**Background**

Mobility dealers and rehabilitation services need an electric wheelchair that climbs stairs with its rider seated, for homes and public buildings without a lift. Dealers set it up for each rider and service it, so wearing parts must be replaceable with hand tools.

**Goals**

- Carry a 120 kg rider up and down straight flights of up to 35 degrees, with rises to 180 mm and nosings up to 350 mm apart.
- Keep the seat level all the way up and down the flight.
- Climb at 0.1 m/s. Drive at 6 km/h on the flat and climb ramps of 1 in 12.
- Turn on the spot.
- Stay put on a flight if power fails. On the flat, a helper must then be able to push it.
- Climb 30 storeys of 3 m on one charge.
- Let the rider transfer from the side, and stand on the footplate (1,180 N, as in ISO 7176-8).

**Constraints**

- Pass a doorway with 800 mm clear opening. Length on the flat is at most 1,250 mm, for stair landings.
- Seat height on the flat is at most 560 mm.
- Empty mass is 105 kg.
- 24 V electrics, with 700 W of rated climbing drive.
- Outdoor use, IP44.
- 600 chairs a year, at a build cost below €6,000. Tooling is written off over five years.
- The maker is a steel fabricator that builds mobility aids. It has no foundry, its coating oven takes frames up to 1.3 m long, and it buys its plastic mouldings from outside.

---

**What the flight asks for**

I size for 240 kg: the rider and a 120 kg chair, in case the mass target slips. That is 2,350 N. On 35 degrees, 1,350 N pulls down the slope. The chair also has to cross the top nosing, where its weight tips from the flight to the landing. That moment shapes the layout more than the climb does.

**Tracks for the stairs, wheels for the floor**

Wheel clusters that step from tread to tread suit one step size and need balancing. Tracks only need nosings in a line. The belts lie flat for 884 mm between nose and heel rollers, so nosings 350 mm apart always give at least two supports. The chair climbs backward, with the rider facing downhill. A tail ramp rises at 49 degrees to an idler 196 mm up, so a 180 mm step meets the belt below the idler's axis.

Tracks scrub on a floor, so four wheels carry the chair there. Lowering the tracks instead would move the heavy gearmotors and beams, so the wheels swing on arms. They lift the belts 75 mm clear.

One common lift for all four wheels would save an actuator, but then the rear pair couldn't go down alone. Separate lifts let it swing 95 degrees and stand on the landing first. On a 35 degree flight the tyres can reach the landing while the nosing is up to 181 mm ahead of the seat pivot. I estimate that the weight crosses about 100 mm ahead of it. That leaves 80 mm, which must be proved by test.

**Fitting through the door**

Each beam takes x = 211 to 257 mm from the centre line, which leaves 143 mm to the door frame. A 200 mm castor with 50 mm of trail sweeps a circle of 150 mm radius, so it doesn't fit. The front wheels are therefore omni wheels of 236 mm, each with five large and five small rollers that nest in them.

A rear wheel driven from inboard would need a shaft through the beam. As the wheel swings on a 204 mm arm, that shaft would cut a long arc through the plates and the belt's path. Geared hub motors avoid it.

**Track beams**

The inner plates are 3 mm S355, laser cut and welded to four cross members. Cast side frames would need tooling and a foundry, which the maker doesn't have. The outer plates are 3 mm S235 and unscrew, because the belt is endless and comes off sideways.

Road rollers alone would let nosings bump between them. The belt slides instead in polyethylene channels under steel tubes. The channel is 8 mm thick, and its screw heads lie more than 2.5 mm below the running face to allow for wear. The price is friction.

Acetal rollers turn on 6000 bearings. Cams move the tail axle along the ramp by 12 mm, 3 to slacken the belt and 9 to tension it.

**Drive torques**

- **Tracks:** the sprocket has 22 teeth at 14 mm pitch, a radius of 49 mm. With an assumed slide friction of 0.2, the pull is 1,350 + 386 N, or 43 N m a side. Each 350 W gearmotor gives 70 N m rated and 150 peak, so one track could briefly do it alone (85 N m). At 20 rpm the belt runs at 0.10 m/s. A worm stage and a spring-applied brake hold the chair without power.
- **Wheels:** a 1 in 12 ramp with 2% rolling drag takes 242 N, or 14 N m a wheel. The hub motors give 16 N m rated.

**Wheel lift**

Each pair of arms sits on a torque tube across the chassis. Stub shafts run through the beams between the belt runs, in lined 30 mm bushes. The arms are 10 mm S355 plate, welded to the stubs.

A 12 mm fitted shoulder screw joins each stub to its tube. With half the laden weight on one wheel, the arm's torque is 1,180 N × 0.204 m = 240 N m. That puts 8 kN on each shear plane, or 71 MPa. The holes are reamed with both arms on one gauge, so the left and right wheels touch the floor together.

Self-locking screw actuators exert 6 kN and hold 15 kN. At driving height, with half the weight on each pair, the front one holds 3.0 kN and the rear one 2.7 kN. If the whole weight came on the rear pair at full reach, its actuator would see 2,350 × 165 / 72.5 = 5.3 kN.

**Seat, armrests and footplate**

The seat frame swings on a 20 mm shaft, 242 mm above the belts' underside. The battery sits low between the tracks rather than under the cushion, which keeps the seat down. A 4 kN actuator has its shortest lever, 94 mm, at 35 degrees. That gives 374 N m, against 71 N m from a rider whose weight lies 60 mm off the pivot. A rider standing on the footplate on the flat makes 413 N m, which is 3.0 kN of the 8 kN that the actuator holds.

The footplate is 4 mm S355, folded. The standing load puts 152 N m on two M8 stops at 24 mm radius, or 3.2 kN each. Both armrests flip up 90 degrees for transfer, on steel cores with ABS shells.

**Plastics and upholstery**

Side covers, armrest shells and the calf shield are injection moulded. Over five years, 3,000 chairs share the tools, and bosses and recesses come out of the mould. The back shell is shallow and plain, so it is thermoformed. Cushion and back are moulded foam on 12 mm plywood under coated cloth.

**Power, sensing and leads**

A 30 Ah lithium iron phosphate pack feeds two sealed motor drivers and a gasketed steel box. At 35 A, a storey at 35 degrees takes 51 s and 0.5 Ah.

A tilt sensor levels the seat. Two sonars look back for the stairs, and edge sensors find the top nosing and the landing. A sensor in the left armrest watches the floor ahead, so the chair only crawls while that arm is up. Two stop buttons drop the contactor and close all the brakes.

Each lead into the box has a keyed plug, and no two jobs share a thread and coding. Hub motor leads cross the beams through 28 mm holes above the belt, which let their plugs through, so they can be unplugged and drawn out when a belt is changed.

**Building and servicing it**

1. Weld and coat the frames; the longest, the chassis, takes 1,075 mm of the 1.3 m oven.
2. Fit strips, gearmotors and flanged rollers.
3. Lay on the belts, slide in the two plain rollers of each side, and close the beams.
4. Fit the tubes and arms, ream and bolt them, then add actuators and wheels.
5. Fill the box, then fit battery, seat frame, footplate, covers, upholstery and armrests.

The battery drops out from below, with the chair on a stand. A belt change means taking off that side's cover, swing arms, outer plate and plain rollers. That is slow, and it is the price of shafts that pass through the belt's loop.

**Check against the brief**

- 120 kg on 35 degrees: met on torque, 43 of 70 N m; stability at the top edge to be tested.
- 180 mm rise and 350 mm nosing spacing: met in geometry; grip to be tested.
- Level seat: met, but with no travel to spare: 35 degrees, at about 5 degrees a second; keeping pace over the top edge to be tested.
- 0.1 m/s, 6 km/h and the 1 in 12 ramp: met, with 0.10 m/s, 6.0 km/h and 14 of 16 N m.
- Turning on the spot: met by the omni wheels.
- Holding without power: met on torque, with 2 N m × 160 = 320 N m from each brake against 33 N m a side; the belts' grip is to be tested. The tracks have no freewheel, so a helper can't roll the chair off a flight.
- Pushing on the flat: met for the brakes, by a release lever on each hub motor. Rolling drag is 47 N at 2%; the gears' drag is to be measured. Wheels that are still raised must first be wound down with a 6 mm key in the actuators' hand-crank sockets.
- 30 storeys: about 48 calculated at 35 degrees from 80% of the charge, and fewer on shallower, longer flights; to be tested.
- Side transfer: met, both armrests flip up 90 degrees.
- Standing on the footplate: the actuator holds, with 3.0 of 8 kN. Each M8 stop takes 87 MPa in shear; its bending, and the stress round the folded plate's holes, must be worked out before the plate is tested.
- Doorway: met, 732 of 800 mm over the front rollers.
- Length: met, 1,093 of 1,250 mm.
- Seat height: met, 503 of 560 mm.
- Mass: missed. I estimate 120 kg against 105, mostly steelwork. Taking out 15 kg means aluminium for much of that steel, with its strength worked out afresh and a higher cost; or can you accept 120 kg, which the drives and lifts are sized for? The model still has all that steel.
- 24 V and 700 W: met, by two 350 W gearmotors.
- IP44: not shown. The armrests' 4 mm vents admit the 1 mm test wire, so the switches inside must be sealed types. Their ratings, and those of the motors, joystick and breaker, are to be settled; then the chair is to be tested.
- Hand-tool service: met for belts and wear strips, with the slow belt change, for tyres, as spares on their rims (three screws each), and for track rollers, pivot housings and omni wheels. Their bearings and bushes need a press, so dealers get these parts as spares with theirs already fitted (the rollers on their axles, which the bearings trap), and change them with keys and spanners. Missed for the seat and armrest bushes, which are pressed into welded frames: they need a screw puller turned by spanner, still to be worked out and tried. The model doesn't have that puller.
- Setting up for each rider: missed. Footplate, armrests and joystick have one position each; adjustable mounts aren't in the model yet and must be added.
- Cost: not costed, so €6,000 isn't shown; parts, labour and tooling must be priced before release. Laser-cut welded steel and catalogue drives serve it.

design.py (build123d, millimetres) builds the pieces and their assembly, and ends with product, the parts list, where each made piece names the folder of its shop programs. Its other words: bodies: what moves as one, the first standing still; joins: how the copies of a body hold; joints: a tree, each at 0 in the pose drawn; stops: copies that meet at the end of a range; loops: pins that close a linkage; couples: gears, screws, belts and cables; cables: drawn only; order: each copy with the way it comes from, and how far; show: about six seconds of the product at work; carries: the load of its use; yearly: how many are made in a year; spec: the ratings, loads, sizes and flows of such a product; drives: what moves each axis; tools: tool points with their payload; tolerances: datums, sizes and fits that matter, by piece. Part 1 of 4:

FILE: design.py
"""Stair-climbing electric wheelchair: two rubber tracks, two pairs of wheels that swing down independently, and a seat that levels itself."""

import functools
import itertools
import math

from build123d import *


# The floor is the plane through the stair's nosings. X is the rider's left, Y the rear; places are (y, z) pairs.
SLOPE = 22  # the flight, and so the seat's tilt on the chassis
SEAT_RANGE = (-SLOPE, 35 - SLOPE)
PIVOT = (0, 242)
SIDES = (1, -1)

# Track beams
PLATE_T = 3
INNER_X = 211
BEAM_GAP = 40
GAP_X = INNER_X + PLATE_T
OUTER_X = GAP_X + BEAM_GAP
SKIN_X = OUTER_X + PLATE_T
TRACK_X = GAP_X + BEAM_GAP / 2
BEND_R = 3
NOSE, TAIL, RETURN = (-507, 36), (514, 196), (-280, 128)
HEEL = (377, 36)  # more than a step of 400 behind the weight on a shallow flight, and where the belt's cord line comes to 173 pitches
SPROCKET = (-136, 198)
SNUB_REACH = 92
SNUBS = [(SPROCKET[0] + k * SNUB_REACH, SPROCKET[1]) for k in (-1, 1)]
ROLLERS = [NOSE, HEEL, RETURN, TAIL]
NOSE_PIN = (-436, 46)
PLATE_EDGE, TAIL_TURN = 27, 68  # the edge lies so far from the rollers' centres, 9 behind the tips of the cleats
SPACERS = [(-452, 62), (-400, 64), (-324, 64), (400, 170)]
FRONT_HOOD = ((-361, 157), (-515, 112))
TAIL_HOOD = ((481, 269), (228, 209))  # it runs in under the cover, so that no cleat is bare below the armrests' leads
KNOBS = [(-76, 277), (129, 277)]  # y, and the height of the seat on the cover
KNOB_X, TAB_W, TAB_Z, TAB_REACH = 232, 30, 262, 39
TENSION_TRAVEL, TENSION_SLACK, CAM_R, CAM_T, CAM_STOP = 12, 3, 18, 6, (12, 20)  # from a new belt, 3 to slacken it and 9 to take up
CAM_THROW = TENSION_TRAVEL / 2
LEAD_HOLE, LEAD_HOLE_D = (166, 213), 28  # above the belt; the hub motor's plug goes through
INNER_WINDOWS = [[(-45, 64), (62, 64), (62, 124), (-45, 124)], [(156, 64), (232, 64), (232, 148), (156, 148)]]
OUTER_WINDOWS = [[(0, 138), (72, 138), (72, 218), (16, 218), (0, 200)], [(90, 132), (138, 120), (138, 218), (90, 218)], [(156, 106), (236, 62), (236, 176), (156, 184)]]  # under the cover
RAIL_H, TUBE_WALL = 20, 2
FLAT_RAIL = (806, (-358, -246, 246, 358), range(-375, 376, 150))  # length, the outer plate's screws and the strip's screws
RAMP_RAIL = (130, (-22, 22), (-44, 0, 44))
STRIP_W, STRIP_T, STRIP_GROOVE, STRIP_LIP, STRIP_OVERHANG = 38.5, 8, 33, 4.5, 12.5  # the lips guide the belt by its lugs
STRIP_SINK = 2.5  # so much can wear away above the screws' heads
RIVET_HOLE, RIVET_HEAD, CLINCH_HOLE, ACCESS_HOLE = 7, 8, 8.7, 11.5  # for M5 rivet nuts, M6 clinch nuts and M6 heads
M4_CLEAR, M5_CLEAR, M6_CLEAR, M8_CLEAR, END_THREAD = 4.5, 5.5, 6.6, 9, 18

# Belt, rollers and sprocket
BELT_W, BELT_PITCH, BELT_LUGS, LUG_H, CARCASS_T, CLEAT_H, CORD_DEPTH = 32, 14, 173, 4, 3.5, 3.5, 1.5
ROLLER_R, FLANGE_R, SNUB_R, ROLLER_W = 25, 30, 33, 38
TEETH, SPROCKET_R, SPROCKET_W, GROOVE_D = 22, 47.5, 30, 10
SPROCKET_HOLES, SPROCKET_HOLE_R, SPROCKET_HOLE_D = 6, 28, 19.5
SHAFT_D, KEY_W, KEY_SEAT, KEYWAY_TO = 20, 6, 6.5, 12.8  # DIN 6885 key seat
AXLE_D, ROLLER_BEARING = 10, (10, 26, 8)  # 6000 bearing
GEARBOX_W, GEARBOX_PILOT, GEARBOX_SCREWS = 58, 44, [(0, -70), (58, -62), (26, -96)]
MOTOR_AXIS, MOTOR_L = (-104, -38), 202  # below the output, and inboard of the flange
DRIVER, DRIVER_AT, DRIVER_SCREW, DRIVER_PORT = (108, 80, 42), (20, 180), 30, 26  # on each inner plate
LASER_AT, LASER_DIP = (-60, 142), 26  # under the left cover

# Chassis cross members and what they carry
BAR = 30
FRONT_TUBE, FRONT_TUBE_D = (-243, 64), 22
CROSS_BAR_W, CROSS_BAR_WALL = 40, 3
MID_BAR, REAR_BAR, TAIL_BAR = (-125, 33), (112, 33), (456, 190)
LUG_T, EYE_T, LUG_RISE, EYE_R, EYE_PIN = 6, 8, 19, 14, 12
EYE_HOLE = EYE_PIN + 0.2
SEAT_ANCHOR = (-120, MID_BAR[1] + BAR / 2 + LUG_RISE)
FRONT_ANCHOR = (REAR_BAR[0] - CROSS_BAR_W / 2 - LUG_RISE, REAR_BAR[1])
REAR_ANCHOR = (TAIL_BAR[0], TAIL_BAR[1] - BAR / 2 - LUG_RISE)
SEAT_RAM_X, FRONT_RAM_X, REAR_RAM_X = -79, -24, -118
SEAT_RAM, FRONT_RAM, REAR_RAM = (270, 75), (225, 50), (285, 140)  # closed length and stroke: the end switches lie just beyond each range, short of any collision
RAM_EYE, RAM_W, RAM_NECK, RAM_GEARS, RAM_MOTOR, RAM_FORK = 28, 44, 24, 42, (46, 92), 42
BATTERY, BATTERY_X, BATTERY_Y = (120, 186, 196), 72, -7
BATTERY_GLAND, GLAND_D, GLAND_H = (28, 66), 22, 18  # on top, so that the lead drops through the chassis with the pack
TRAY_T, TRAY_SCREW_X, BATTERY_SCREW_Y, SHEET_T = 3, 36, 60, 2
TRAY_Z = MID_BAR[1] - BAR / 2 - TRAY_T
BOX_HALF, BOX_Y, BOX_Z, BOX_D, BOX_H, BOX_LIP = 149, 325, 82, 150, 58, 18
BOX_X = INNER_X - BOX_HALF
LID_SCREWS = [(x, j * (BOX_D / 2 + 10)) for x in (-125, 0, 125) for j in SIDES]
LID_POST_D, LID_POST_H, GASKET_W, GASKET_T = 7.1, 6, 10, 6  # the posts stop the lid with the foam squeezed by a third
PORT_Z, END_PORT_Z = 32, 22
# The box's sockets by thread and coding, so that no plug goes into one with another job
TILT_PORT, EDGE_PORT, HELPER_PORT, ARM_PORT = (12, "A"), (12, "B"), (12, "C"), (12, "D")
SEAT_PORT, FRONT_PORT, REAR_PORT, TRUNK_PORT = (16, "A"), (16, "B"), (16, "C"), (16, "D")
POWER_PORT, DRIVER_LEAD_PORT = (25, "A"), (25, "B")
TRACK_MOTOR_PORT, HUB_MOTOR_PORT = (23, "A"), (23, "B")  # on the drivers
CODINGS = {"A": 60, "B": 90, "C": 120, "D": 150}  # the angle from the main key to the second
FRONT_PORTS = {TILT_PORT: -126, EDGE_PORT: -100, HELPER_PORT: -74, ARM_PORT: -48, SEAT_PORT: -21, FRONT_PORT: 7, TRUNK_PORT: 35, POWER_PORT: 68, DRIVER_LEAD_PORT: 112}  # x in the front wall
END_PORTS = {REAR_PORT: 20, DRIVER_LEAD_PORT: -40}  # y in the end plate
CONTACTOR, CONTACTOR_SCREW_Y, LANDING_EYE, BOARD_AT = (92, -8), 16, (56, 22), (-48, -2)
BOARD, BOARD_HOLES = (170, 90, 1.6), [(x, j * 41) for x in (-81, 10, 81) for j in SIDES]
STANDOFF_D, STANDOFF_H = 4.2, 10
BREAKER_X, REAR_SONARS = CONTACTOR[0], (0, -2 * BOX_X)
SENSOR_HALF, SENSOR_DROP, EDGE_DIP, SONAR_HOLE, BUTTON_HOLE = 17, 20, 30, 12.3, 16.2
SENSOR_SCREWS, SENSOR_PAD = [(i * 6.5, 36) for i in SIDES], (26, 12)
SEAL_T, SEAL_SQUEEZED = 1.5, 1.2  # flat seals at the box's sensors and breaker

# Wheel lift. Each pair of wheels has its own actuator. The rear pair goes on past the driving height and stands on the landing
# before the chair's weight crosses the top nosing (y = -100 on a flight of 35 degrees; the wheels reach from y = -181), and then lets the chair down.
FRONT_SHAFT, REAR_SHAFT = (-182, 80), (110, 80)
OMNI, WHEEL = (-270, 158), (296, 163)
FRONT_RANGE, REAR_RANGE = 60, 95  # the chair drives at 60 and 36, with its tracks 75 above the floor
SWING_X, SWING_T, SWING_ROOT_R = 262, 10, 28
TORQUE_D, TUBE_BORE, STUB_D, HOUSING_D, SPIGOT_D = 38, 29, 30, 48, 44
SWING_BUSH, SWING_BUSH_T, BUSH_T = (STUB_D, 34, 16, 42), 2, 1.5  # the outer plate passes over the flange
CROSS_BOLT_X, CROSS_HOLE, BOLT_ANGLES = 182, 12, (110, 43)  # H7, for a fitted shoulder screw
CROSS_BOLT_L, HEAD_WASHER_T, NUT_WASHER_T = 40, 2.5, 2  # the ground shoulder bears in both walls of the tube; the thread lies outside
TORQUE_HALF = INNER_X - SWING_BUSH_T - 2  # the stubs' collars locate it, so its ends stand clear of the welded chassis
SEAT_SHIM_T = 1  # chosen from 0 to 2 to suit the chassis
TUBE_HALF = INNER_X - BUSH_T - SEAT_SHIM_T - 0.3
CRANK_ROOT_R, FRONT_CRANK, LIFT_CRANK = 29, (48, 32), (94, 146)  # length and angle
MOTOR_PCD, MOTOR_PAD_R = 60, 42
RELEASE_Z, RELEASE_T, RELEASE_L, RELEASE_NECK, RELEASE_RANGE = 20, 4, 90, 20, 30  # the hub motors' freewheel levers

# Wheels
OMNI_X, OMNI_R, OMNI_PHASE, OMNI_COUNT = 332, 118, 141, 5
OMNI_PITCH = 360 / OMNI_COUNT
BIG_R, BIG_HALF, BIG_CORE_R, BIG_RIBS = 34, 32.5, 26, 10
SMALL_R, SMALL_HALF, SMALL_CORE_R, SMALL_RIBS = 19, 29, 10, 9
BIG_PIN, BIG_BUSH, SMALL_PIN, SMALL_BUSH = (8, 40), (8, 10, 10, 15), (6, 70), (6, 8, 10, 12)
ROLLER_BUSH_T, ROLLER_PLAY = 1, 0.3
CUP_FLOOR, FORK_T, FORK_HALF, STEM_HALF, STEM_SCREWS = 13, 15, 30.5, 12.5, (29.5, 41.5)
STEM_PIN, STEM_PINS = (4, 24), [(i * 7.5, sum(STEM_SCREWS) / 2) for i in SIDES]
PIN_FIT = SMALL_PIN[0] - 0.03  # for an m6 pin, pressed
HUB_HALF, OMNI_BEARING = 20, (15, 35, 11)  # 6202 bearing
CAP_GROOVE_Z, CAP_GROOVE_W, CAP_GROOVE_R, CAP_BEAD = 14, 2, 21.4, 0.5  # the hub cap snaps in here
WHEEL_X, TYRE_R, TYRE_W, RIM_R, RIM_HALF, RIM_FACE = 338, 113, 50, 70, 22, 14
SPOKES, SPOKE_PHASE, RIM_SCREW_R, RIM_PILOT, RIM_HUB_R, SPOKE_POCKET = 3, -10, 50, 26, 18, 4

# Seat, in its own frame: level, with the origin on the pivot
SIDE_X, SIDE_T, SEAT_TOP = 144, 4, 125
SEAT_BAR, REAR_SEAT_BAR, LEG_BAR = (-120, SEAT_TOP - BAR / 2), (205, SEAT_TOP - BAR / 2), (-170, -80)
SEAT_CHEEK = 16  # the seat's side closes round the rear bar, and is welded to three of its faces
SEAT_EYE, SEAT_SHAFT_D, SEAT_TUBE_D = (-152, 94), 20, 32
CUSHION_BOLT_X, PLY_T, TEE_NUT_HOLE, CLOTH_T = 110, 12, 8, 1
SHIELD_R, SHIELD_ARC, SHIELD_SCREWS, SHIELD_SCREW_X, SHIELD_RIB, SHIELD_T = 200, (-19.5, 37.5), (-10.5, 21), 140, 1.5, 3.2
FOOT_HINGE, FOOT_DROP, FOOT_TILT, FOOT_FOLD = (-222, -124), 22, 4, 80
FOOT_T, FOOT_BEND_R, FOOT_STOP, FOOT_HOLE, WASHER_T, WAVE_T = 4, 7.5, (24, 100), 8.2, 1.6, 0.5
FOOT_HALF = SIDE_X - WASHER_T
FOOT_BACK, FOOT_HEEL, FOOT_BOSS, FOOT_PIN_L = 12, -4, (16, 8), 20  # the ears' rear edge, the rear bend, and the boss that holds each pivot square
BRACKET_X, BRACKET_T, BELT_BOLT = 186, 8, (227, 176)
ARM_LEAD_HOLE, ARM_LEAD_HOLE_D = (227, 139), 22  # the joystick's plug goes through
BACK_FOOT, RECLINE, BACK_DEPTH, SHELL_T = (272, 188), 13, 27, 3.1
UPRIGHT_FACE = -BACK_DEPTH - 0.1  # the formed shell comes out a little thick
BACK_BAR, UPRIGHT_X, UPRIGHT_L, BACK_BOLTS = (95, -BACK_DEPTH - BAR / 2 - 0.5), 75, 290, (150, 370)
IMU, IMU_SCREW_Y = (90, 104), 14
HELPER_STOP = (-35, 395, -46)  # behind the top of the backrest
P_CLIP_W, P_CLIP_T, P_CLIP_HOLE, P_CLIP_REACH, TAPPING_HOLE = 10, 1.2, 4.4, 8, 3.6  # reach: from the loop to the screw
SIDE_CLIP, SIDE_CLIP_LEAN, SWING_CLIP, UPRIGHT_CLIPS = (150, 84), 16, (50, 0), (190, 300)  # the clips' screws
TIE_X, TIE_ANGLE, TIE_W, TIE_T, TIE_LOOP = 90, 45, 4.8, 1.3, 4.6  # the seat's leads are tied to its tube, where it only turns
CUSHION = [(0, -195), (80, -191), (145, -170), (186, -115), (200, -20), (197, 80), (186, 150), (176, 200), (150, 232), (80, 242), (0, 243)]
CUSHION_RINGS = [(7, 126), (1.5, 134), (0, 143), (3, 160), (14, 177), (36, 186), (70, 185), (120, 181), (170, 180)]  # inset, height
BACK = [(0, 0), (80, 3), (128, 16), (154, 52), (177, 120), (193, 185), (197, 255), (188, 350), (167, 418), (136, 450), (78, 469), (0, 474)]
BACK_RINGS = [(0, 0), (1.5, 12), (7, 28), (19, 42), (40, 48), (72, 40), (118, 29), (165, 25)]
SHELL_RINGS = [(11, -BACK_DEPTH), (5, -25.6), (0.8, -21), (-1, -12), (-2, -1)]

# Armrests, about their own pivot
ARM_PIVOT, ARM_X, ARM_W, ARM_SEAM, ARM_WALL, ARM_FLIP = (212, 262), 226, 54, 47, 2.5, 90
ARM = [(-13.5, -53.5, 36), (53.5, -13.5, 36), (-52, 150, 75), (-480, 202, 14), (-472, 146, 34), (-106, 99, 48)]
ARM_RECESS = [(-408, 183, 8), (-408, 100, 8), (-170, 80, 8), (-170, 154, 8)]
ARM_SCREWS = [(-426, 179), (-290, 157), (-247, 152), (-72, 118), (-33, 76)]
ARM_VENTS, ARM_EYES = range(-420, -170, 46), (34, 42)
AHEAD_AT, AHEAD_DIP, ARM_EYE_D, AHEAD_SETBACK = (-472, 164), 30, 6, 7  # the look-ahead sensor sees out through two holes in the left tip
AHEAD_SENSOR, AHEAD_LENS, AHEAD_SCREWS = (28, 18, 16), 5, [(10, 8), (23, 8)]
ARM_SWITCH, RECESS_DEPTH, ARM_CLIP, ARM_DRAIN, LID_POST = (-356, 156), 9, (-58, 21), (-204, 138), (-150, 150)
CORE_Z, CORE_T, ARM_HUB_D, ARM_SPIGOT_D, ARM_PIN_D = 22, 8, 52, 36, 20
CORE_WINDOWS, CORE_WINDOW_W = [((-404, 165), (-390, 163)), ((-324, 155), (-312, 154)), ((-222, 143), (-172, 137)), ((-126, 131), (-100, 124)), ((-62, 84), (-28, 36))], 26
DOG_R, DOG_H, DOG_SWEEP, DOG_ANGLE = 16.5, 9, 60, -15  # the stop on the hub
ROD_D, ROD_Y, ROD_Z, ROD_HOLE = 16, (-440, -548), 163, 4.2
STICK, STICK_SCREW = (-530, 226), 4

# Side cover: y, then x and z of the inner shoulder, the two edges of the top and the outer shoulder, then x at the hem and the depth of the valley along the top
COVER = [
    (-290, 198, 228, 211, 252, 263, 252, 270, 236, 279, 1),
    (-265, 177, 240, 196, 274, 263, 272, 274, 240, 284, 1),
    (-240, 160, 246, 188, 288, 262, 284, 279, 240, 289, 2),
    (-195, 157, 278, 176, 301, 260, 288, 285, 236, 295, 10),
    (-140, 157, 286, 171, 305, 259, 279, 290, 230, 299, 14),
    (-76, 157, 284, 171, 300, 260, 271, 293, 222, 302, 6),
    (0, 162, 274, 176, 289, 262, 272, 294, 215, 303, 2),
    (70, 176, 268, 187, 282, 264, 273, 294, 212, 304, 1.5),
    (130, 194, 265, 202, 279, 268, 276, 293, 235, 305, 1.5),
    (200, 202, 275, 212, 297, 274, 296, 292, 266, 306, 1),
    (255, 203, 262, 214, 284, 272, 284, 290, 256, 306, 1),
]
VALLEY_X = 226
COVER_WALL, COVER_FRONT, COVER_REAR = 3, -287, 250
OUTER_HEM = [(-295, 260, 0), (-281, 186, 5), (-235, 188, 30), (-90, 108, 60), (55, 134, 70), (240, 32, 22), (262, 90, 0)]
INNER_HEM = [(-295, 250, 0), (-280, 178, 22), (-225, 176, 14), (-186, 262, 10), (262, 262, 0)]

SEAT = Pos(0, *PIVOT) * Rot(-SLOPE, 0, 0)
BACKREST = SEAT * Pos(0, *BACK_FOOT) * Rot(90 - RECLINE, 0, 0)
FOOT = SEAT * Pos(0, *FOOT_HINGE) * Rot(FOOT_TILT, 0, 0) * Pos(0, 0, -FOOT_DROP)
BOX = Pos(BOX_X, BOX_Y, BOX_Z)
PACK = Pos(BATTERY_X, BATTERY_Y, TRAY_Z + TRAY_T)
UP, DOWN = (Align.CENTER, Align.CENTER, Align.MIN), (Align.CENTER, Align.CENTER, Align.MAX)


def polar(length, angle, centre=(0, 0)):
    return centre[0] + length * math.cos(math.radians(angle)), centre[1] + length * math.sin(math.radians(angle))


def heading(a, b):
    return math.degrees(math.atan2(b[1] - a[1], b[0] - a[0]))


def side_view(frame, y, z):
    """The (y, z) place, in the chassis, of a point of a tilted frame."""
    return tuple((frame * Pos(0, y, z)).position)[1:]


FRONT_PIN, REAR_PIN, SEAT_PIN = polar(*FRONT_CRANK, FRONT_SHAFT), polar(*LIFT_CRANK, REAR_SHAFT), side_view(SEAT, *SEAT_EYE)
RAMP, RAIL_DROP = heading(HEEL, TAIL), ROLLER_R - STRIP_T - RAIL_H / 2
SLOT_AT, CAM_TURN = polar(CAM_THROW - TENSION_SLACK, RAMP, TAIL), RAMP - math.degrees(math.asin(1 - TENSION_SLACK / CAM_THROW))
# The middle of each rail, with y along the belt; the tail roller moves along the ramp, so the belt stays on the strip at any tension
FLAT_RUN = Pos(0, (NOSE[0] + HEEL[0]) / 2, HEEL[1] - RAIL_DROP)
RAMP_RUN = Pos(0, *HEEL) * Rot(RAMP, 0, 0) * Pos(0, (math.dist(HEEL, TAIL) - TENSION_SLACK) / 2, -RAIL_DROP)
RUNS = [(FLAT_RUN, FLAT_RAIL), (RAMP_RUN, RAMP_RAIL)]
PLATE_SCREWS = [side_view(run, y, 0) for run, (_, screws, _) in RUNS for y in screws]
DRIVER_SCREWS = [(DRIVER_AT[0], DRIVER_AT[1] + j * DRIVER_SCREW) for j in SIDES]
AHEAD = Pos(*polar(AHEAD_SETBACK, AHEAD_DIP, AHEAD_AT)) * Rot(0, 0, AHEAD_DIP)  # in an armrest; it looks along -x
AHEAD_HOLES = [tuple((AHEAD * Pos(*at)).position)[:2] for at in AHEAD_SCREWS]


def rounded(points, plane=Plane.XY):
    """A closed outline through corners (x, y, radius)."""
    corners = []
    for a, b, c in zip(points[-1:] + points[:-1], points, points[1:] + points[:1]):
        at, radius = Vector(b[:2]), b[2] if len(b) > 2 else 0
        u, v = (Vector(a[:2]) - at).normalized(), (Vector(c[:2]) - at).normalized()
        half = math.acos(u.dot(v)) / 2
        run = radius / math.tan(half)
        corner = [at + u * run, at + (u + v).normalized() * (radius / math.sin(half) - radius), at + v * run] if radius else [at]
        corners.append([plane.from_local_coords(p) for p in corner])
    edges = []
    for here, following in zip(corners, corners[1:] + corners[:1]):
        edges += [Edge.make_three_point_arc(*here)] if len(here) > 1 else []
        edges.append(Edge.make_line(here[-1], following[0]))
    return Wire(edges)


def inset(points, by):
    """The same anticlockwise outline, further in."""
    out = []
    for a, b, c in zip(points[-1:] + points[:-1], points, points[1:] + points[:1]):
        u, v = (Vector(b[:2]) - Vector(a[:2])).normalized(), (Vector(c[:2]) - Vector(b[:2])).normalized()
        at = Vector(b[:2]) + Vector(-u.Y - v.Y, u.X + v.X) * (by / (1 + u.dot(v)))
        out.append((at.X, at.Y, b[2] and max(b[2] - math.copysign(1, u.cross(v).Z) * by, 1)))
    return out


def contour(points):
    return Face(rounded(list(points)))


def mirrored(half):
    """A whole outline from the half at +x."""
    return [*half, *[(-p[0], *p[1:]) for p in half[::-1] if p[0]]]


def link(length, first_r, second_r):
    """Two round ends joined by tangents, along x."""
    lean = math.degrees(math.acos((first_r - second_r) / length))
    with BuildSketch() as face:
        with BuildLine():
            ThreePointArc(polar(first_r, lean), (-first_r, 0), polar(first_r, -lean))
            Line(polar(first_r, -lean), polar(second_r, -lean, (length, 0)))
            ThreePointArc(polar(second_r, -lean, (length, 0)), (length + second_r, 0), polar(second_r, lean, (length, 0)))
            Line(polar(second_r, lean, (length, 0)), polar(first_r, lean))
        make_face()
    return face.sketch


def turned(profile):
    """A body of revolution about z from (radius, z) corners."""
    with BuildPart() as body:
        with BuildSketch(Plane.XZ):
            add(contour(profile))
        revolve(axis=Axis.Z)
    return body.part


def both_ends(half):
    """A profile that is the same on both sides of z = 0."""
    return [*half, *[(r, -z) for r, z in half[::-1]]]


def flange(start, end, reach, t, radius, z, way):
    """A right-angle flange on the edge start to end of a sheet that lies left of it from z to z + t; way: 1 up, -1 down."""
    a, b = Vector(*start, z + t * (way < 0)), Vector(*end, z + t * (way < 0))
    along = (b - a).normalized()
    out = Vector(along.Y, -along.X)
    with BuildPart() as bend:
        with BuildSketch(Plane(a, out, out.cross(Vector(0, 0, way)))):
            with Locations((0, radius + t)):
                Circle(radius + t)
                Circle(radius, mode=Mode.SUBTRACT)
            Rectangle(2 * (radius + t), radius + t, align=Align.MIN, mode=Mode.INTERSECT)
            with Locations((radius, radius + t)):
                Rectangle(t, reach - radius - t, align=Align.MIN)
        extrude(amount=(b - a).length, dir=along)
    return bend.part


def box_tube(w, h, length, wall=TUBE_WALL):
    with BuildPart() as tube:
        with BuildSketch():
            RectangleRounded(w, h, 1.5 * wall)
            RectangleRounded(w - 2 * wall, h - 2 * wall, 0.5 * wall, mode=Mode.SUBTRACT)
        extrude(amount=length / 2, both=True)
    return tube.part


# Covers, armrest shells and upholstery


def even(rows, count):
    """Rows at even steps, on curves that pass through the given ones and never overshoot them."""
    rates = [[(v - u) / (b[0] - a[0]) for u, v in zip(a, b)] for a, b in zip(rows, rows[1:])]
    slopes = [rates[0], *([2 * p * q / (p + q) if p * q > 0 else 0 for p, q in zip(a, b)] for a, b in zip(rates, rates[1:])), rates[-1]]
    out = []
    for i in range(count):
        y = rows[0][0] + (rows[-1][0] - rows[0][0]) * i / (count - 1)
        k = max(j for j in range(len(rows) - 1) if rows[j][0] <= y + 1e-9)
        h = rows[k + 1][0] - rows[k][0]
        t = (y - rows[k][0]) / h
        out.append([(1 + 2 * t) * (1 - t) ** 2 * a + t * (1 - t) ** 2 * h * p + t * t * (3 - 2 * t) * b + t * t * (t - 1) * h * q for a, b, p, q in zip(rows[k], rows[k + 1], slopes[k], slopes[k + 1])])
    return out


def slab(points, x0, x1):
    """An outline of the side view, drawn out across the chair."""
    return Solid.extrude(Face(rounded(points, Plane.YZ.offset(x0))), (x1 - x0, 0, 0))


@functools.cache
def cover_body(wall):
    sections = []
    for y, xa, za, xb, zb, xc, zc, xd, zd, hem, dip in even(COVER, 23):
        foot = 20 - 2 * wall
        corners = [(xa - 0.035 * (za - foot), foot, 0), (hem + (hem - xd) * (20 - foot) / (zd - 20), foot, 0), (xd, zd, 12), (xc, zc, 10), (VALLEY_X, zb + (zc - zb) * (VALLEY_X - xb) / (xc - xb) - dip, 10), (xb, zb, 9), (xa, za, 12)]
        sections.append(rounded(inset(corners, wall * (1.25 if y < -240 else 1)), Plane.XZ.offset(-y)))
    front, rear = COVER_FRONT - 2 * wall, COVER_REAR - wall
    return Solid.make_loft(sections) & slab([(front - 13, 0), (rear + 6, 0), (rear - 10, 298 - wall, 40 - wall), (150, 330 - wall), (front + 5.5, 330)], 100, 350)


def cover_openings():
    """The hems of both skirts, and the gap in the rear wall for the track."""
    outer = slab([(OUTER_HEM[0][0], 0), (OUTER_HEM[-1][0], 0), *OUTER_HEM[::-1]], 266, 350)
    inner = slab([(INNER_HEM[0][0], 0), (INNER_HEM[-1][0], 0), *INNER_HEM[::-1]], 100, 222)
    track = Solid.extrude(Face(rounded([(190, 0), (296, 0), (280, 246, 14), (190, 246)], Plane.XZ.offset(-225))), (0, 40, 0))
    return outer, inner, track


def cover_boss(y, z):
    return Pos(KNOB_X, y, TAB_Z) * Solid.make_cone(6.5, 7, z - TAB_Z - 6).fuse(Pos(0, 0, z - TAB_Z - 6) * Solid.make_cone(7, 6.7, 6))


def cover_bore(y, z):
    return Pos(KNOB_X, y, TAB_Z) * Solid.make_cone(3.8, 3.5, z - TAB_Z)


@functools.cache
def make_left_cover():
    with BuildPart() as cover:
        add(cover_body(0))
        add(cover_body(COVER_WALL), mode=Mode.SUBTRACT)
        for opening in cover_openings():
            add(opening, mode=Mode.SUBTRACT)
        for y, z in KNOBS:
            add(cover_boss(y, z))
            add(cover_bore(y, z), mode=Mode.SUBTRACT)
    return cover.part


def make_right_cover():
    with BuildPart() as cover:
        add(mirror(make_left_cover(), Plane.YZ, mode=Mode.PRIVATE))
    return cover.part


def drafted(points, z0, z1, first, last, edge=0):
    """A prism from z0 to z1 whose outline is set in by first and last; edge rounds it at z0."""
    with BuildPart() as body:
        with BuildSketch(Plane.XY.offset(z0)):
            add(contour(inset(points, first)))
        extrude(amount=z1 - z0, taper=math.degrees(math.atan((last - first) / abs(z1 - z0))))
        if edge:
            fillet(body.faces().sort_by(Axis.Z)[0 if z1 > z0 else -1].edges(), edge)
    return body.part


@functools.cache
def tray_body(wall):
    """The inner shell of an armrest, or with a wall the room in it."""
    with BuildPart() as body:
        add(drafted(ARM, wall, ARM_SEAM + wall, 1 + wall, wall, 5 - wall))
        add(drafted(inset(ARM_RECESS, -wall), RECESS_DEPTH + wall, -1, 3, -1), mode=Mode.SUBTRACT)
        with Locations((0, 0, -12 - wall)):
            Cone(ARM_HUB_D / 2 + 2.8 - wall, ARM_HUB_D / 2 + 3.4 - wall, 14 + 2 * wall, align=UP)
    return body.part


def tray_notches(side):
    """Ways out for the lead at the root and, on the right, for the joystick's rod at the tip."""
    root = Plane((*polar(30, -75), 0), polar(1, 15), polar(1, -75))
    ways = [Solid.extrude(Face(rounded([(-5.5, 35, 5), (5.5, 35, 5), (7.2, 55), (-7.2, 55)], root)), root.z_dir * 20)]
    if side < 0:
        ways.append(slab([(ROD_Z - 8.5, 17, 8), (ROD_Z + 8.5, 17, 8), (ROD_Z + 11.5, 55), (ROD_Z - 11.5, 55)], -490, -455))
    return ways


def tray_bosses():
    return [Pos(*at, 0) * Solid.make_cone(6.6, 6.1, CORE_Z) & tray_body(1) for at in ARM_SCREWS]


def tray_wells(side):
    wells = [Pos(*at, -1) * Solid.make_cone(4.1, 3.7, CORE_Z - ARM_WALL + 1).fuse(Solid.make_cylinder(2, CORE_Z + 1)) for at in ARM_SCREWS]
    switch = Solid.make_cylinder(BUTTON_HOLE / 2, ARM_WALL + 1) if side > 0 else Pos(-9.6, -11, 0) * Solid.make_box(19.2, 22, ARM_WALL + 1)
    return [*wells, Pos(*ARM_SWITCH, RECESS_DEPTH - 1) * switch]


def tray_drillings(side):
    """Place, direction and diameter: vents along the underside and in the recess, the root screw, and on the left the sensor's two eyes in the tip."""
    (x0, y0, _), (x1, y1, _) = ARM[4:6]
    vents = [((x, y0 + (y1 - y0) * (x - x0) / (x1 - x0), 38), (*polar(1, heading(ARM[4], ARM[5]) + 90), 0), 4) for x in ARM_VENTS]
    clip = ((*ARM_CLIP, CORE_Z + CORE_T / 2), (*polar(1, heading(ARM[5], ARM[0]) + 90), 0), M4_CLEAR)
    return [*vents, clip, ((*ARM_DRAIN, RECESS_DEPTH), (0, 0, 1), 4.5), *[((*AHEAD_AT, z), (*polar(1, AHEAD_DIP), 0), ARM_EYE_D) for z in ARM_EYES if side > 0]]


@functools.cache
def moulded_tray(side):
    with BuildPart() as tray:
        add(tray_body(0))
        add(tray_body(ARM_WALL), mode=Mode.SUBTRACT)
        add(tray_bosses())
        add([*tray_wells(side), *tray_notches(side)], mode=Mode.SUBTRACT)
    return tray.part


def arm_tray(side):
    with BuildPart() as tray:
        add(moulded_tray(side))
        for at, along, d in tray_drillings(side):
            with Locations(Plane(at, z_dir=along)):
                Cylinder(d / 2, 14, mode=Mode.SUBTRACT)
    return tray.part


def make_left_arm_shell():
    return arm_tray(1)


def make_right_arm_shell():
    with BuildPart() as shell:
        add(mirror(arm_tray(-1), Plane.XY, mode=Mode.PRIVATE))
    return shell.part


def lid_body(wall):
    return drafted(ARM, ARM_W - wall, ARM_SEAM - wall, 0.6 + wall, wall, 5 - wall)


def lid_bosses():
    high = ARM_W - CORE_Z - CORE_T
    boss = Solid.make_cone(3.3, 3.6, high - 1) - Solid.make_cone(1.5, 1.3, high - 2)
    return [*[Pos(*at, CORE_Z + CORE_T) * boss for at in ARM_SCREWS], Pos(*LID_POST, CORE_Z + CORE_T) * Solid.make_cone(1.6, 1.85, high - 1)]


@functools.cache
def make_left_arm_lid():
    with BuildPart() as lid:
        add(lid_body(0))
        add(lid_body(ARM_WALL), mode=Mode.SUBTRACT)
        add(lid_bosses())
    return lid.part


def make_right_arm_lid():
    with BuildPart() as lid:
        add(mirror(make_left_arm_lid(), Plane.XY, mode=Mode.PRIVATE))
    return lid.part


def ring(half, by, height):
    """A closed curve inside a pad's outline; height is a number, or a function of x and y."""
    points = [Vector(-half[1][0], half[1][1]), *map(Vector, half), Vector(-half[-2][0], half[-2][1])]
    middle, wide, near = Vector(0, (half[0][1] + half[-1][1]) / 2), max(x for x, _ in half), min(by, 20)
    curve, steps = [], []
    for a, b, c in zip(points, points[1:], points[2:]):
        way = ((b - a).normalized() + (c - b).normalized()).normalized()
        p = middle + (b + Vector(-way.Y, way.X) * near - middle) * ((wide - by) / (wide - near))
        curve.append(Vector(p.X, p.Y, height(p.X, p.Y) if callable(height) else height))
        steps.append(steps[-1] + (b - a).length if steps else 0)
    pace = (wide - by) / wide
    return Wire([Edge.make_spline([Vector(i * p.X, p.Y, p.Z) for p in curve], [(i * pace, 0, 0), (-i * pace, 0, 0)], parameters=steps, scale=False) for i in SIDES])


def paced(rings, count):
    """So many (inset, height) pairs at even steps along the section that the given ones make."""
    run = [0, *itertools.accumulate(math.dist(a, b) for a, b in zip(rings, rings[1:]))]
    return [row[1:] for row in even([(s, *r) for s, r in zip(run, rings)], count)]


def pad(half, rings, relief, depth):
    """Upholstery, so far under its surface: rings from the rim to the middle, which relief(x, y, z) lifts between them."""
    section, wires = paced(rings, 23), []
    for k, (by, z) in enumerate(section):
        share = max(0, min((by - rings[0][0] - 1) / 38, (rings[-1][0] - 1 - by) / 80, 1))
        inner, low = polar(depth, heading(section[k - 1], section[min(k + 1, 22)]) - 90 if k else 0, (by, z))
        wires.append(ring(half, inner, lambda x, y: low + share * relief(x, y, z)))
    return Solid.make_loft(wires)


SEAT_BOARD = mirrored([(165, -168, 110), (178, 60, 200), (150, 224, 30)])
BACK_BOARD = mirrored([(128, 24, 50), (182, 230, 400), (146, 446, 90)])
CUSHION_BOLTS = [(i * CUSHION_BOLT_X, bar[0]) for bar in (SEAT_BAR, REAR_SEAT_BAR) for i in SIDES]
BACK_NUTS = [(i * UPRIGHT_X, y) for y in BACK_BOLTS for i in SIDES]


@functools.cache
def cushion_body(depth):
    def thighs(x, y, z):
        return -8 * math.exp(-(((abs(x) - 95) / 55) ** 2)) * min(max(-y / 120, 0), 1)

    return pad(CUSHION, CUSHION_RINGS, thighs, depth)


def cushion_pocket():
    return drafted(SEAT_BOARD, SEAT_TOP + PLY_T, SEAT_TOP, -0.3, -0.9)


def make_seat_cushion():
    with BuildPart() as cushion:
        add(cushion_body(CLOTH_T))
        add(cushion_pocket(), mode=Mode.SUBTRACT)
    return cushion.part


def cloth(body):
    with BuildPart() as cover:
        add(body(0))
        add(body(CLOTH_T), mode=Mode.SUBTRACT)
    return cover.part


def make_seat_cover():
    return cloth(cushion_body)


@functools.cache
def back_body(depth):
    """With side bolsters and a lumbar roll."""
    def lumbar(x, y, z):
        return 9 * math.exp(-(((y - 75) / 55) ** 2)) - 0.25 * z * max(y - 250, 0) / 220

    return pad(BACK, BACK_RINGS, lumbar, depth)


def make_back_pad():
    with BuildPart() as back:
        add(back_body(CLOTH_T))
        add(drafted(BACK_BOARD, SHELL_T + PLY_T - BACK_DEPTH, 0, 0, -0.8))
    return back.part


def make_back_cover():
    return cloth(back_body)


def shell_rings(wall):
    """Inset and height of the back shell's outside, or with a wall of the room in it."""
    rings = [(by + wall * k, z + wall * math.sqrt(1 - k * k)) for (by, z), k in zip(SHELL_RINGS, (0, 0.45, 0.9, 1, 1))]
    return paced([*rings[:-1], (rings[-1][0] - 0.04 * wall, rings[-1][1] + wall / 2)], 12)


@functools.cache
def shell_body(wall):
    return Solid.make_loft([ring(BACK, *r) for r in shell_rings(wall)])


def make_back_shell():
    with BuildPart() as shell:
        add(shell_body(0))
        add(shell_body(SHELL_T), mode=Mode.SUBTRACT)
        with Locations(*[(*at, -BACK_DEPTH) for at in BACK_NUTS]):
            Cylinder(TEE_NUT_HOLE / 2, 4 * SHELL_T, mode=Mode.SUBTRACT)
    return shell.part


def plywood(outline, nuts):
    with BuildPart() as board:
        with BuildSketch():
            add(contour(outline))
            with Locations(*nuts):
                Circle(TEE_NUT_HOLE / 2, mode=Mode.SUBTRACT)  # M6 tee nut
        extrude(amount=PLY_T)
    return board.part


def make_seat_board():
    return plywood(SEAT_BOARD, CUSHION_BOLTS)


def make_back_board():
    return plywood(BACK_BOARD, BACK_NUTS)


SHIELD_SWEEP = SHIELD_ARC[1] - SHIELD_ARC[0]
SHIELD_HOLES = [(a - sum(SHIELD_ARC) / 2, i * SHIELD_SCREW_X) for a in SHIELD_SCREWS for i in SIDES]


def moulded_shield():
    face = [polar(SHIELD_R - 0.5 * (k % 2), (k * SHIELD_RIB - SHIELD_SWEEP) / 2) for k in range(round(2 * SHIELD_SWEEP / SHIELD_RIB) + 1)]
    back = [polar(SHIELD_R - SHIELD_T, SHIELD_SWEEP * k / 2) for k in (-1, 0, 1)]
    with BuildPart() as shield:
        with BuildSketch():
            with BuildLine():
                Polyline(back[0], *face, back[2])
                ThreePointArc(*back)
            make_face()
        extrude(amount=SIDE_X + SIDE_T, both=True)
    return shield.part


def make_shield():
    with BuildPart() as shield:
        add(moulded_shield())
        with Locations(*[Rot(0, 0, a) * Pos(SHIELD_R, 0, z) * Rot(0, 90, 0) for a, z in SHIELD_HOLES]):
            Cylinder(M4_CLEAR / 2, 4 * SHIELD_T, mode=Mode.SUBTRACT)
    return shield.part


FOOT_STOP_AT = polar(FOOT_STOP[0], FOOT_STOP[1] - FOOT_TILT, (0, FOOT_DROP))


def make_footplate():
    bend = FOOT_BEND_R + FOOT_T
    flat, ear, back, front, centre = FOOT_HALF - bend, -110, FOOT_BACK, -218, (0, -112)
    heel = flat - 22  # it leaves room for the pivots' nuts
    with BuildPart() as plate:
        with BuildSketch():
            add(contour(mirrored([(flat, front, 105), (flat, back), (flat - 5, back), (flat - 5, FOOT_HEEL - 6), (heel, FOOT_HEEL - 6), (heel, FOOT_HEEL)])))
            for radius, count, sweep in ((30, 3, 70), (56, 4, 62), (82, 6, 42)):
                for k in range(count):
                    SlotArc(Edge.make_circle(radius, Plane((*centre, 0)), 90 + 360 * k / count - sweep / 2, 90 + 360 * k / count + sweep / 2), 11, mode=Mode.SUBTRACT)
            with Locations(centre, *[(i * 108, y) for i in SIDES for y in (-105, -68, -31)]):
                Circle(8, mode=Mode.SUBTRACT)
        extrude(amount=FOOT_T)
        for start, end in (((flat, ear), (flat, back)), ((-flat, back), (-flat, ear))):
            add(flange(start, end, 59, FOOT_T, FOOT_BEND_R, 0, 1))
        with BuildSketch(Plane.YZ):
            add(contour([(ear - 1, bend + 2), (-52, 22, 60), (-14, 58, 14), (back + 1, 58), (back + 1, 66), (ear - 1, 66)]))
            with Locations((0, FOOT_DROP), FOOT_STOP_AT):
                Circle(FOOT_HOLE / 2)
        extrude(amount=FOOT_HALF, both=True, mode=Mode.SUBTRACT)
        add(flange((heel, FOOT_HEEL), (-heel, FOOT_HEEL), 30, FOOT_T, FOOT_BEND_R, 0, 1))
    return plate.part


def make_pivot_boss():
    return turned([(FOOT_HOLE / 2, 0), (FOOT_BOSS[0] / 2, 0), (FOOT_BOSS[0] / 2, FOOT_BOSS[1]), (FOOT_HOLE / 2, FOOT_BOSS[1])])


# Track beams


def under(hood, depth):
    """The two ends of a hood, so far below its top."""
    return [polar(depth, heading(*hood) + 90, end) for end in hood]


def beam_face(depth, tabs):
    """The side of a beam; its edge stays depth below the hoods."""
    (front_a, front_b), (tail_a, tail_b) = under(FRONT_HOOD, depth), under(TAIL_HOOD, depth)
    low, tail = NOSE[1] - PLATE_EDGE, polar(PLATE_EDGE / math.cos(math.radians(TAIL_TURN / 2)), RAMP - 90 + TAIL_TURN / 2, TAIL)
    with BuildSketch() as face:
        add(contour([(NOSE[0], low), (HEEL[0] + PLATE_EDGE * math.tan(math.radians(RAMP / 2)), low, PLATE_EDGE), (*tail, PLATE_EDGE),
                     (522, 240, 30), under(TAIL_HOOD, 14)[0], tail_a, tail_b, under(TAIL_HOOD, 14)[1], (212, 191, 6), (190, 238, 20), (40, 236, 12), (24, 262, 12), (-24, 262, 12), (-36, 240, 8),
                     (-114, 240, 16), (-136, 250, 20), (-256, 222, 22), (-268, 168, 12), (-305, 163, 40), under(FRONT_HOOD, 14)[0], front_a, front_b, (-503, 75, 10), (NOSE[0] - 14, NOSE[1] + 20)]))
        with Locations(NOSE):
            Circle(PLATE_EDGE)
        with Locations(*[(y, TAB_Z - BEND_R - PLATE_T) for y, _ in tabs]):
            Rectangle(TAB_W, 30, align=(Align.CENTER, Align.MAX))
        with Locations(NOSE, HEEL, RETURN, *SNUBS, *SPACERS):
            Circle(M6_CLEAR / 2, mode=Mode.SUBTRACT)
        with Locations(SLOT_AT):
            SlotCenterToCenter(TENSION_TRAVEL, M6_CLEAR, rotation=RAMP, mode=Mode.SUBTRACT)
        with Locations(FRONT_SHAFT, REAR_SHAFT):
            Circle(SPIGOT_D / 2 + 0.1, mode=Mode.SUBTRACT)
        with Locations(PIVOT):
            Circle(SEAT_SHAFT_D / 2 + 0.1, mode=Mode.SUBTRACT)
        with Locations(LEAD_HOLE):
            Circle(LEAD_HOLE_D / 2, mode=Mode.SUBTRACT)
    return face.sketch


def windows(outlines, radius=10):
    return [contour([(*at, radius) for at in outline]) for outline in outlines]


def make_inner_plate():
    with BuildPart() as plate:
        with BuildSketch():
            add(beam_face(PLATE_T + 0.4, []))
            with Locations(NOSE_PIN):
                Circle(PIN_R + 0.1, mode=Mode.SUBTRACT)
            with Locations(SPROCKET):  # the gearmotor's register and screws
                Circle(GEARBOX_PILOT / 2 + 0.1, mode=Mode.SUBTRACT)
                with Locations(*GEARBOX_SCREWS):
                    Circle(M8_CLEAR / 2, mode=Mode.SUBTRACT)
            with Locations(*DRIVER_SCREWS):
                Circle(M5_CLEAR / 2, mode=Mode.SUBTRACT)
            add(windows(INNER_WINDOWS), mode=Mode.SUBTRACT)
        extrude(amount=PLATE_T)
    return plate.part


@functools.cache
def make_left_outer_plate():
    bend = BEND_R + PLATE_T
    with BuildPart() as plate:
        with BuildSketch():
            add(beam_face(bend, KNOBS))
            with Locations(NOSE_PIN):
                Circle(M6_CLEAR / 2, mode=Mode.SUBTRACT)
            with Locations(SPROCKET):  # for the sprocket's screw
                Circle(15, mode=Mode.SUBTRACT)
            with Locations(*PLATE_SCREWS):
                Circle(M5_CLEAR / 2, mode=Mode.SUBTRACT)
            add(windows(OUTER_WINDOWS), mode=Mode.SUBTRACT)
        extrude(amount=PLATE_T)
        for hood in (FRONT_HOOD, TAIL_HOOD):
            add(flange(*under(hood, bend), SKIN_X - INNER_X, PLATE_T, BEND_R, 0, -1))
        for y, _ in KNOBS:  # tabs that carry the cover
            add(flange((y + TAB_W / 2, TAB_Z - bend), (y - TAB_W / 2, TAB_Z - bend), TAB_REACH, PLATE_T, BEND_R, 0, -1))
            with Locations(Pos(y, TAB_Z, KNOB_X - OUTER_X) * Rot(90, 0, 0)):
                Cylinder(CLINCH_HOLE / 2, 2 * PLATE_T + 1, mode=Mode.SUBTRACT)
    return plate.part


def make_right_outer_plate():
    with BuildPart() as plate:
        add(mirror(make_left_outer_plate(), Plane.XY, mode=Mode.PRIVATE))
    return plate.part


def rail_nuts(rail):
    _, side, below = rail
    return [*[Pos(BEAM_GAP / 2, 0, z) * Rot(0, 90, 0) for z in side], *[Pos(0, -RAIL_H / 2, z) * Rot(90, 0, 0) for z in below]]


def rail_tube(rail):
    with BuildPart() as tube:
        add(box_tube(BEAM_GAP, RAIL_H, rail[0]))
        with Locations(*rail_nuts(rail)):
            CounterSinkHole(RIVET_HOLE / 2, RIVET_HEAD / 2, 2 * TUBE_WALL, 90)
    return tube.part


def make_slide_rail():
    return rail_tube(FLAT_RAIL)


def make_ramp_rail():  # it backs the belt on the first step of a flight
    return rail_tube(RAMP_RAIL)


STRIP_H, STRIP_COUNTERSINK = STRIP_T + STRIP_LIP, ACCESS_HOLE + 2 * STRIP_SINK
STRIP_SECTION = mirrored([(STRIP_W / 2, 0), (STRIP_W / 2, STRIP_H), (STRIP_GROOVE / 2, STRIP_H), (STRIP_GROOVE / 2, STRIP_T)])


def wear_strip(rail):
    """A length of guide channel, led in at 45 degrees at both ends."""
    half = rail[0] / 2 + STRIP_OVERHANG
    with BuildPart() as strip:
        with BuildSketch(Plane.XZ):
            add(contour(STRIP_SECTION))
        extrude(amount=half, both=True)
        with BuildSketch(Plane.YZ):
            add(contour(mirrored([(half, 0), (half - STRIP_H, STRIP_H)])))
        extrude(amount=STRIP_W, both=True, mode=Mode.INTERSECT)
        with Locations(*[(0, y, STRIP_T) for y in rail[2]]):
            CounterSinkHole(M5_CLEAR / 2, STRIP_COUNTERSINK / 2, counter_sink_angle=90)
    return strip.part


def make_slide_strip():
    return wear_strip(FLAT_RAIL)


def make_ramp_strip():
    return wear_strip(RAMP_RAIL)


BEARING_SEAT = ROLLER_W / 2 - ROLLER_BEARING[2]
ROLLER_BORE = [(11, BEARING_SEAT - 0.1), (12.97, BEARING_SEAT - 0.1), (12.97, ROLLER_W / 2 - 0.5), (13.5, ROLLER_W / 2)]
ROLLER_RIM = [(FLANGE_R - 0.5, ROLLER_W / 2), (FLANGE_R, ROLLER_W / 2 - 0.5), (FLANGE_R, BELT_W / 2 + 0.5), (ROLLER_R, BELT_W / 2 + 0.5)]
SNUB_RIM = [(SNUB_R - 1, ROLLER_W / 2), (SNUB_R, ROLLER_W / 2 - 1)]
AXLE = [(AXLE_D / 2 - 0.4, BEAM_GAP / 2), (AXLE_D / 2, BEAM_GAP / 2 - 0.4), (AXLE_D / 2, BEARING_SEAT), (6.5, BEARING_SEAT)]
SPACER = [(5.6, BEAM_GAP / 2), (6, BEAM_GAP / 2 - 0.4)]
AXLE_THREAD = 13


def make_track_roller():
    return turned(both_ends(ROLLER_BORE + ROLLER_RIM))


def make_snub_roller():
    return turned(both_ends(ROLLER_BORE + SNUB_RIM))


def tapped_end(d, pitch, z, depth):
    """The profile of a blind tapped hole that goes down from z."""
    core, floor = (d - pitch) / 2, z - depth - 2 * pitch
    return [(0, floor - 0.6 * core), (core, floor), (core, z - depth), (d / 2, z - depth), (d / 2, z)]


def make_roller_axle():
    return turned(both_ends(tapped_end(6, 1, BEAM_GAP / 2, AXLE_THREAD) + AXLE))


def make_spacer():
    return turned(both_ends(tapped_end(6, 1, BEAM_GAP / 2, AXLE_THREAD) + SPACER))


PIN_R, PIN_L, SLEEVE_L = 6, 139, 50
NOSE_TIP, NOSE_ROOT = [(PIN_R - 1, -PIN_L), (PIN_R, 1 - PIN_L)], [(PIN_R, -0.4), (PIN_R - 0.4, 0)]


def make_nose_pin():  # it runs on through the beam as a spacer
    return turned([(0, -PIN_L), *NOSE_TIP, *NOSE_ROOT, *tapped_end(6, 1, 0, AXLE_THREAD)[::-1]])


def make_tension_cam():
    with BuildPart() as cam:
        with BuildSketch():
            with Locations((0, CAM_THROW)):
                Circle(CAM_R)
            with Locations((0, 0), (0, CAM_THROW + 7)):  # the axle's screw, and a hole for a pin spanner
                Circle(M6_CLEAR / 2, mode=Mode.SUBTRACT)
        extrude(amount=CAM_T)
    return cam.part


def make_cam_stop():
    with BuildPart() as stop:
        with BuildSketch():
            RectangleRounded(*CAM_STOP, 2, align=(Align.MAX, Align.CENTER))
        extrude(amount=CAM_T)
    return stop.part

def make_sprocket():
    with BuildPart() as sprocket:
        with BuildSketch():
            Circle(SPROCKET_R)
            with PolarLocations(SPROCKET_R, TEETH, 90):
                Circle(GROOVE_D / 2, mode=Mode.SUBTRACT)
            with PolarLocations(SPROCKET_HOLE_R, SPROCKET_HOLES, 180 / SPROCKET_HOLES):
                Circle(SPROCKET_HOLE_D / 2, mode=Mode.SUBTRACT)
            Circle(SHAFT_D / 2, mode=Mode.SUBTRACT)
            Rectangle(KEYWAY_TO, KEY_W, align=(Align.MIN, Align.CENTER), mode=Mode.SUBTRACT)
        extrude(amount=SPROCKET_W)
    return sprocket.part


# Cross members, battery tray and control box


def round_tube(d, bore, half):
    with BuildPart() as tube:
        Cylinder(d / 2, 2 * half)
        Cylinder(bore / 2, 2 * half, mode=Mode.SUBTRACT)
    return tube.part


def make_front_tube():
    return round_tube(FRONT_TUBE_D, FRONT_TUBE_D - 2 * TUBE_WALL, INNER_X)


TRAY_RIVETS = [Pos(0, -BAR / 2, BATTERY_X + i * TRAY_SCREW_X) * Rot(90, 0, 0) for i in SIDES]


def make_tail_bar():
    return box_tube(CROSS_BAR_W, BAR, 2 * INNER_X, CROSS_BAR_WALL)


def make_cross_bar():  # one ahead of the battery and one behind it
    with BuildPart() as bar:
        add(make_tail_bar())
        with Locations(*TRAY_RIVETS):
            CounterSinkHole(RIVET_HOLE / 2, RIVET_HEAD / 2, 2 * TUBE_WALL, 90)
    return bar.part


def make_anchor_lug():
    with BuildPart() as lug:
        with BuildSketch():
            add(contour(mirrored([(EYE_R, -LUG_RISE), (EYE_R - 0.5, EYE_R - 0.5, EYE_R - 1)])))
            Circle(EYE_HOLE / 2, mode=Mode.SUBTRACT)
        extrude(amount=EYE_T)
    return lug.part


def make_sensor_plate():
    with BuildPart() as plate:
        with BuildSketch():
            add(contour(mirrored([(SENSOR_HALF, -14, 10), (SENSOR_HALF, 42, 6)])))
            Circle(SONAR_HOLE / 2, mode=Mode.SUBTRACT)
            with Locations(*SENSOR_SCREWS):
                Circle(M4_CLEAR / 2, mode=Mode.SUBTRACT)
        extrude(amount=PLATE_T)
    return plate.part


PAD_FOOT = SENSOR_DROP + math.sqrt(FRONT_TUBE_D * LUG_T - LUG_T**2)  # where its rear edge meets the front tube


def make_sensor_pad():
    with BuildPart() as pad:
        with BuildSketch():
            add(contour(mirrored([(SENSOR_PAD[0] / 2, PAD_FOOT), (SENSOR_PAD[0] / 2, PAD_FOOT + SENSOR_PAD[1], 4)])))
            with Locations(*SENSOR_SCREWS):
                Circle(2, mode=Mode.SUBTRACT)
        extrude(amount=LUG_T)
    return pad.part


TRAY_SCREWS = [(i * TRAY_SCREW_X, bar[0] - BATTERY_Y) for bar in (MID_BAR, REAR_BAR) for i in SIDES]
BATTERY_SCREWS = [(0, j * BATTERY_SCREW_Y) for j in SIDES]


def make_battery_tray():  # it is also the battery's skid
    flat, long = BATTERY[0] / 2 - 2, BATTERY[1] / 2
    with BuildPart() as tray:
        with BuildSketch():
            add(contour(mirrored([(flat - 8, TRAY_SCREWS[0][1] - 13, 5), (flat - 8, -long), (flat, -long), (flat, long), (flat - 8, long), (flat - 8, TRAY_SCREWS[-1][1] + 13, 5)])))
            with Locations(*TRAY_SCREWS, *BATTERY_SCREWS):
                Circle(M6_CLEAR / 2, mode=Mode.SUBTRACT)
        extrude(amount=TRAY_T)
        for i in SIDES:
            add(flange((i * flat, -i * long), (i * flat, i * long), 22, TRAY_T, BEND_R, 0, 1))
    return tray.part


BOX_FLOOR_SCREWS = [(CONTACTOR[0], CONTACTOR[1] + j * CONTACTOR_SCREW_Y) for j in SIDES]
STANDOFFS = [(BOARD_AT[0] + x, BOARD_AT[1] + y) for x, y in BOARD_HOLES]


def make_control_box():  # a channel; the left beam and the end plate close it
    t, wall = SHEET_T, BOX_D / 2
    with BuildPart() as box:
        with BuildSketch(Plane.YZ):
            add(contour([(-wall, BOX_H), (-wall, 0, 2 * t), (wall, 0, 2 * t), (wall, BOX_H), (wall - t, BOX_H), (wall - t, t, t), (t - wall, t, t), (t - wall, BOX_H)]))
        extrude(amount=BOX_HALF, both=True)
        with Locations(*BOX_FLOOR_SCREWS):
            Cylinder(M4_CLEAR / 2, 3 * t, mode=Mode.SUBTRACT)
        with Locations(*STANDOFFS):
            Cylinder(STANDOFF_D / 2, 3 * t, mode=Mode.SUBTRACT)
        with Locations(LANDING_EYE):
            Cylinder(SONAR_HOLE / 2, 3 * t, mode=Mode.SUBTRACT)
        for x, y, d in [(x, -wall, d + 0.3) for (d, _), x in FRONT_PORTS.items()] + [(x, wall, SONAR_HOLE) for x in (BREAKER_X, *REAR_SONARS)]:
            with Locations(Pos(x, y, PORT_Z) * Rot(90, 0, 0)):
                Cylinder(d / 2, 3 * t, mode=Mode.SUBTRACT)
    return box.part


def make_box_end():  # it hangs the box from the tail bar, and braces that against the rear actuator
    wall, lip, top, bar_y, bar_z = BOX_D / 2 + 2, BOX_D / 2 + BOX_LIP + 3, BOX_H + 5, TAIL_BAR[0] - CROSS_BAR_W / 2 - BOX_Y, TAIL_BAR[1] - BOX_Z
    with BuildPart() as plate:
        with BuildSketch():
            add(contour([(-lip, top, 3), (-lip, top - 10, 3), (-wall, -2, 6), (wall, -2, 6), (bar_y, bar_z - BAR / 2), (bar_y, bar_z + BAR / 2), (bar_y - 16, bar_z + BAR / 2, 8), (wall - 30, top, 20)]))
            for (d, _), y in END_PORTS.items():
                with Locations((y, END_PORT_Z)):
                    Circle((d + 0.3) / 2, mode=Mode.SUBTRACT)
        extrude(amount=PLATE_T)
    return plate.part


BOX_MOUTH = (2 * BOX_HALF - 24, BOX_D - 16)


def make_box_rim():
    with BuildPart() as rim:
        with BuildSketch():
            Rectangle(2 * BOX_HALF, BOX_D + 2 * BOX_LIP)
            RectangleRounded(*BOX_MOUTH, 3, mode=Mode.SUBTRACT)
            with Locations(*LID_SCREWS):
                Circle(LID_POST_D / 2, mode=Mode.SUBTRACT)
        extrude(amount=SHEET_T)
    return rim.part


def make_box_lid():
    with BuildPart() as lid:
        with BuildSketch():
            RectangleRounded(2 * BOX_HALF - 2, BOX_D + 2 * BOX_LIP, 3)
            with Locations(*LID_SCREWS):
                Circle(M5_CLEAR / 2, mode=Mode.SUBTRACT)
        extrude(amount=PLATE_T)
    return lid.part


# The board's sockets all open upward, with 45 of room under the lid
BOARD_SOCKETS = {"supply": (76, -8), "trunk": (60, -35), "front": (28, -36), "seat": (-8, -36), "rear": (-44, -36), "edge": (-62, -38), "tilt": (-72, -28), "stop": (-64, -19), "arm": (-68, -9),
                 "left": (76, 14), "right": (-70, 6), "landing": (76, 29), "left sonar": (48, 39), "right sonar": (-66, 39)}


def make_controller_board():
    with BuildPart() as board:
        with BuildSketch():
            Rectangle(*BOARD[:2])
            with Locations(*BOARD_HOLES):
                Circle(1.6, mode=Mode.SUBTRACT)
        extrude(amount=BOARD[2])
    return board.part


# Wheel lift


def tube_seat(half, bore, d, depth):
    """A seat with its lead-in, in the end of a tube that lies between the beams."""
    return [(bore / 2, half - depth), (d / 2, half - depth), (d / 2, half - 0.5), (d / 2 + 0.5, half)]


HOUSING_HALF = BEAM_GAP / 2 + PLATE_T
HOUSING_BORE = [(SWING_BUSH[1] / 2, HOUSING_HALF - 0.5), (SWING_BUSH[1] / 2 + 0.5, HOUSING_HALF)]
HOUSING = [(SPIGOT_D / 2 - 0.5, HOUSING_HALF), (SPIGOT_D / 2, HOUSING_HALF - 0.5), (SPIGOT_D / 2, BEAM_GAP / 2), (HOUSING_D / 2, BEAM_GAP / 2)]
WAIST_D, WAIST_HALF = 41, 16
STUB_L, STUB_COLLAR, COLLAR_R = SWING_X - CROSS_BOLT_X + 18, SWING_X - SKIN_X - SWING_BUSH_T - 0.3, 18
STUB = [(STUB_D / 2 - 1, -STUB_L), (STUB_D / 2 - 0.03, 1 - STUB_L), (STUB_D / 2 - 0.03, -STUB_COLLAR), (COLLAR_R, -STUB_COLLAR), (COLLAR_R, 0), (STUB_D / 2 - 0.1, 0), (STUB_D / 2 - 0.1, SWING_T - 3), (STUB_D / 2 - 1, SWING_T - 2)]
TORQUE_SEAT = tube_seat(TORQUE_HALF, TUBE_BORE, STUB_D, TORQUE_HALF - SWING_X + STUB_L + 4)
FRONT_ARM_L, REAR_ARM_L = math.dist(FRONT_SHAFT, OMNI), math.dist(REAR_SHAFT, WHEEL)


def make_pivot_housing():
    return turned(both_ends([*HOUSING_BORE, *HOUSING, (HOUSING_D / 2, WAIST_HALF), (WAIST_D / 2, WAIST_HALF)]))


def make_stub_shaft():
    with BuildPart() as stub:
        add(turned([(0, -STUB_L), *STUB, (0, SWING_T - 2)]))
        with Locations(Pos(0, 0, CROSS_BOLT_X - SWING_X) * Rot(0, 90, 0)):
            Cylinder(CROSS_HOLE / 2, STUB_D + 2, mode=Mode.SUBTRACT)
    return stub.part


def make_torque_tube():
    with BuildPart() as tube:
        add(turned(both_ends([*TORQUE_SEAT, (TORQUE_D / 2, TORQUE_HALF)])))
        with Locations(*[Pos(0, 0, i * CROSS_BOLT_X) * Rot(0, 90, 0) for i in SIDES]):
            Cylinder(CROSS_HOLE / 2, TORQUE_D + 2, mode=Mode.SUBTRACT)
    return tube.part


def lever(length, root_r, tip_r, root_hole, tip_hole, t):
    with BuildPart() as plate:
        with BuildSketch():
            add(link(length, root_r, tip_r))
            Circle(root_hole / 2, mode=Mode.SUBTRACT)
            with Locations((length, 0)):
                Circle(tip_hole / 2, mode=Mode.SUBTRACT)
        extrude(amount=t)
    return plate.part
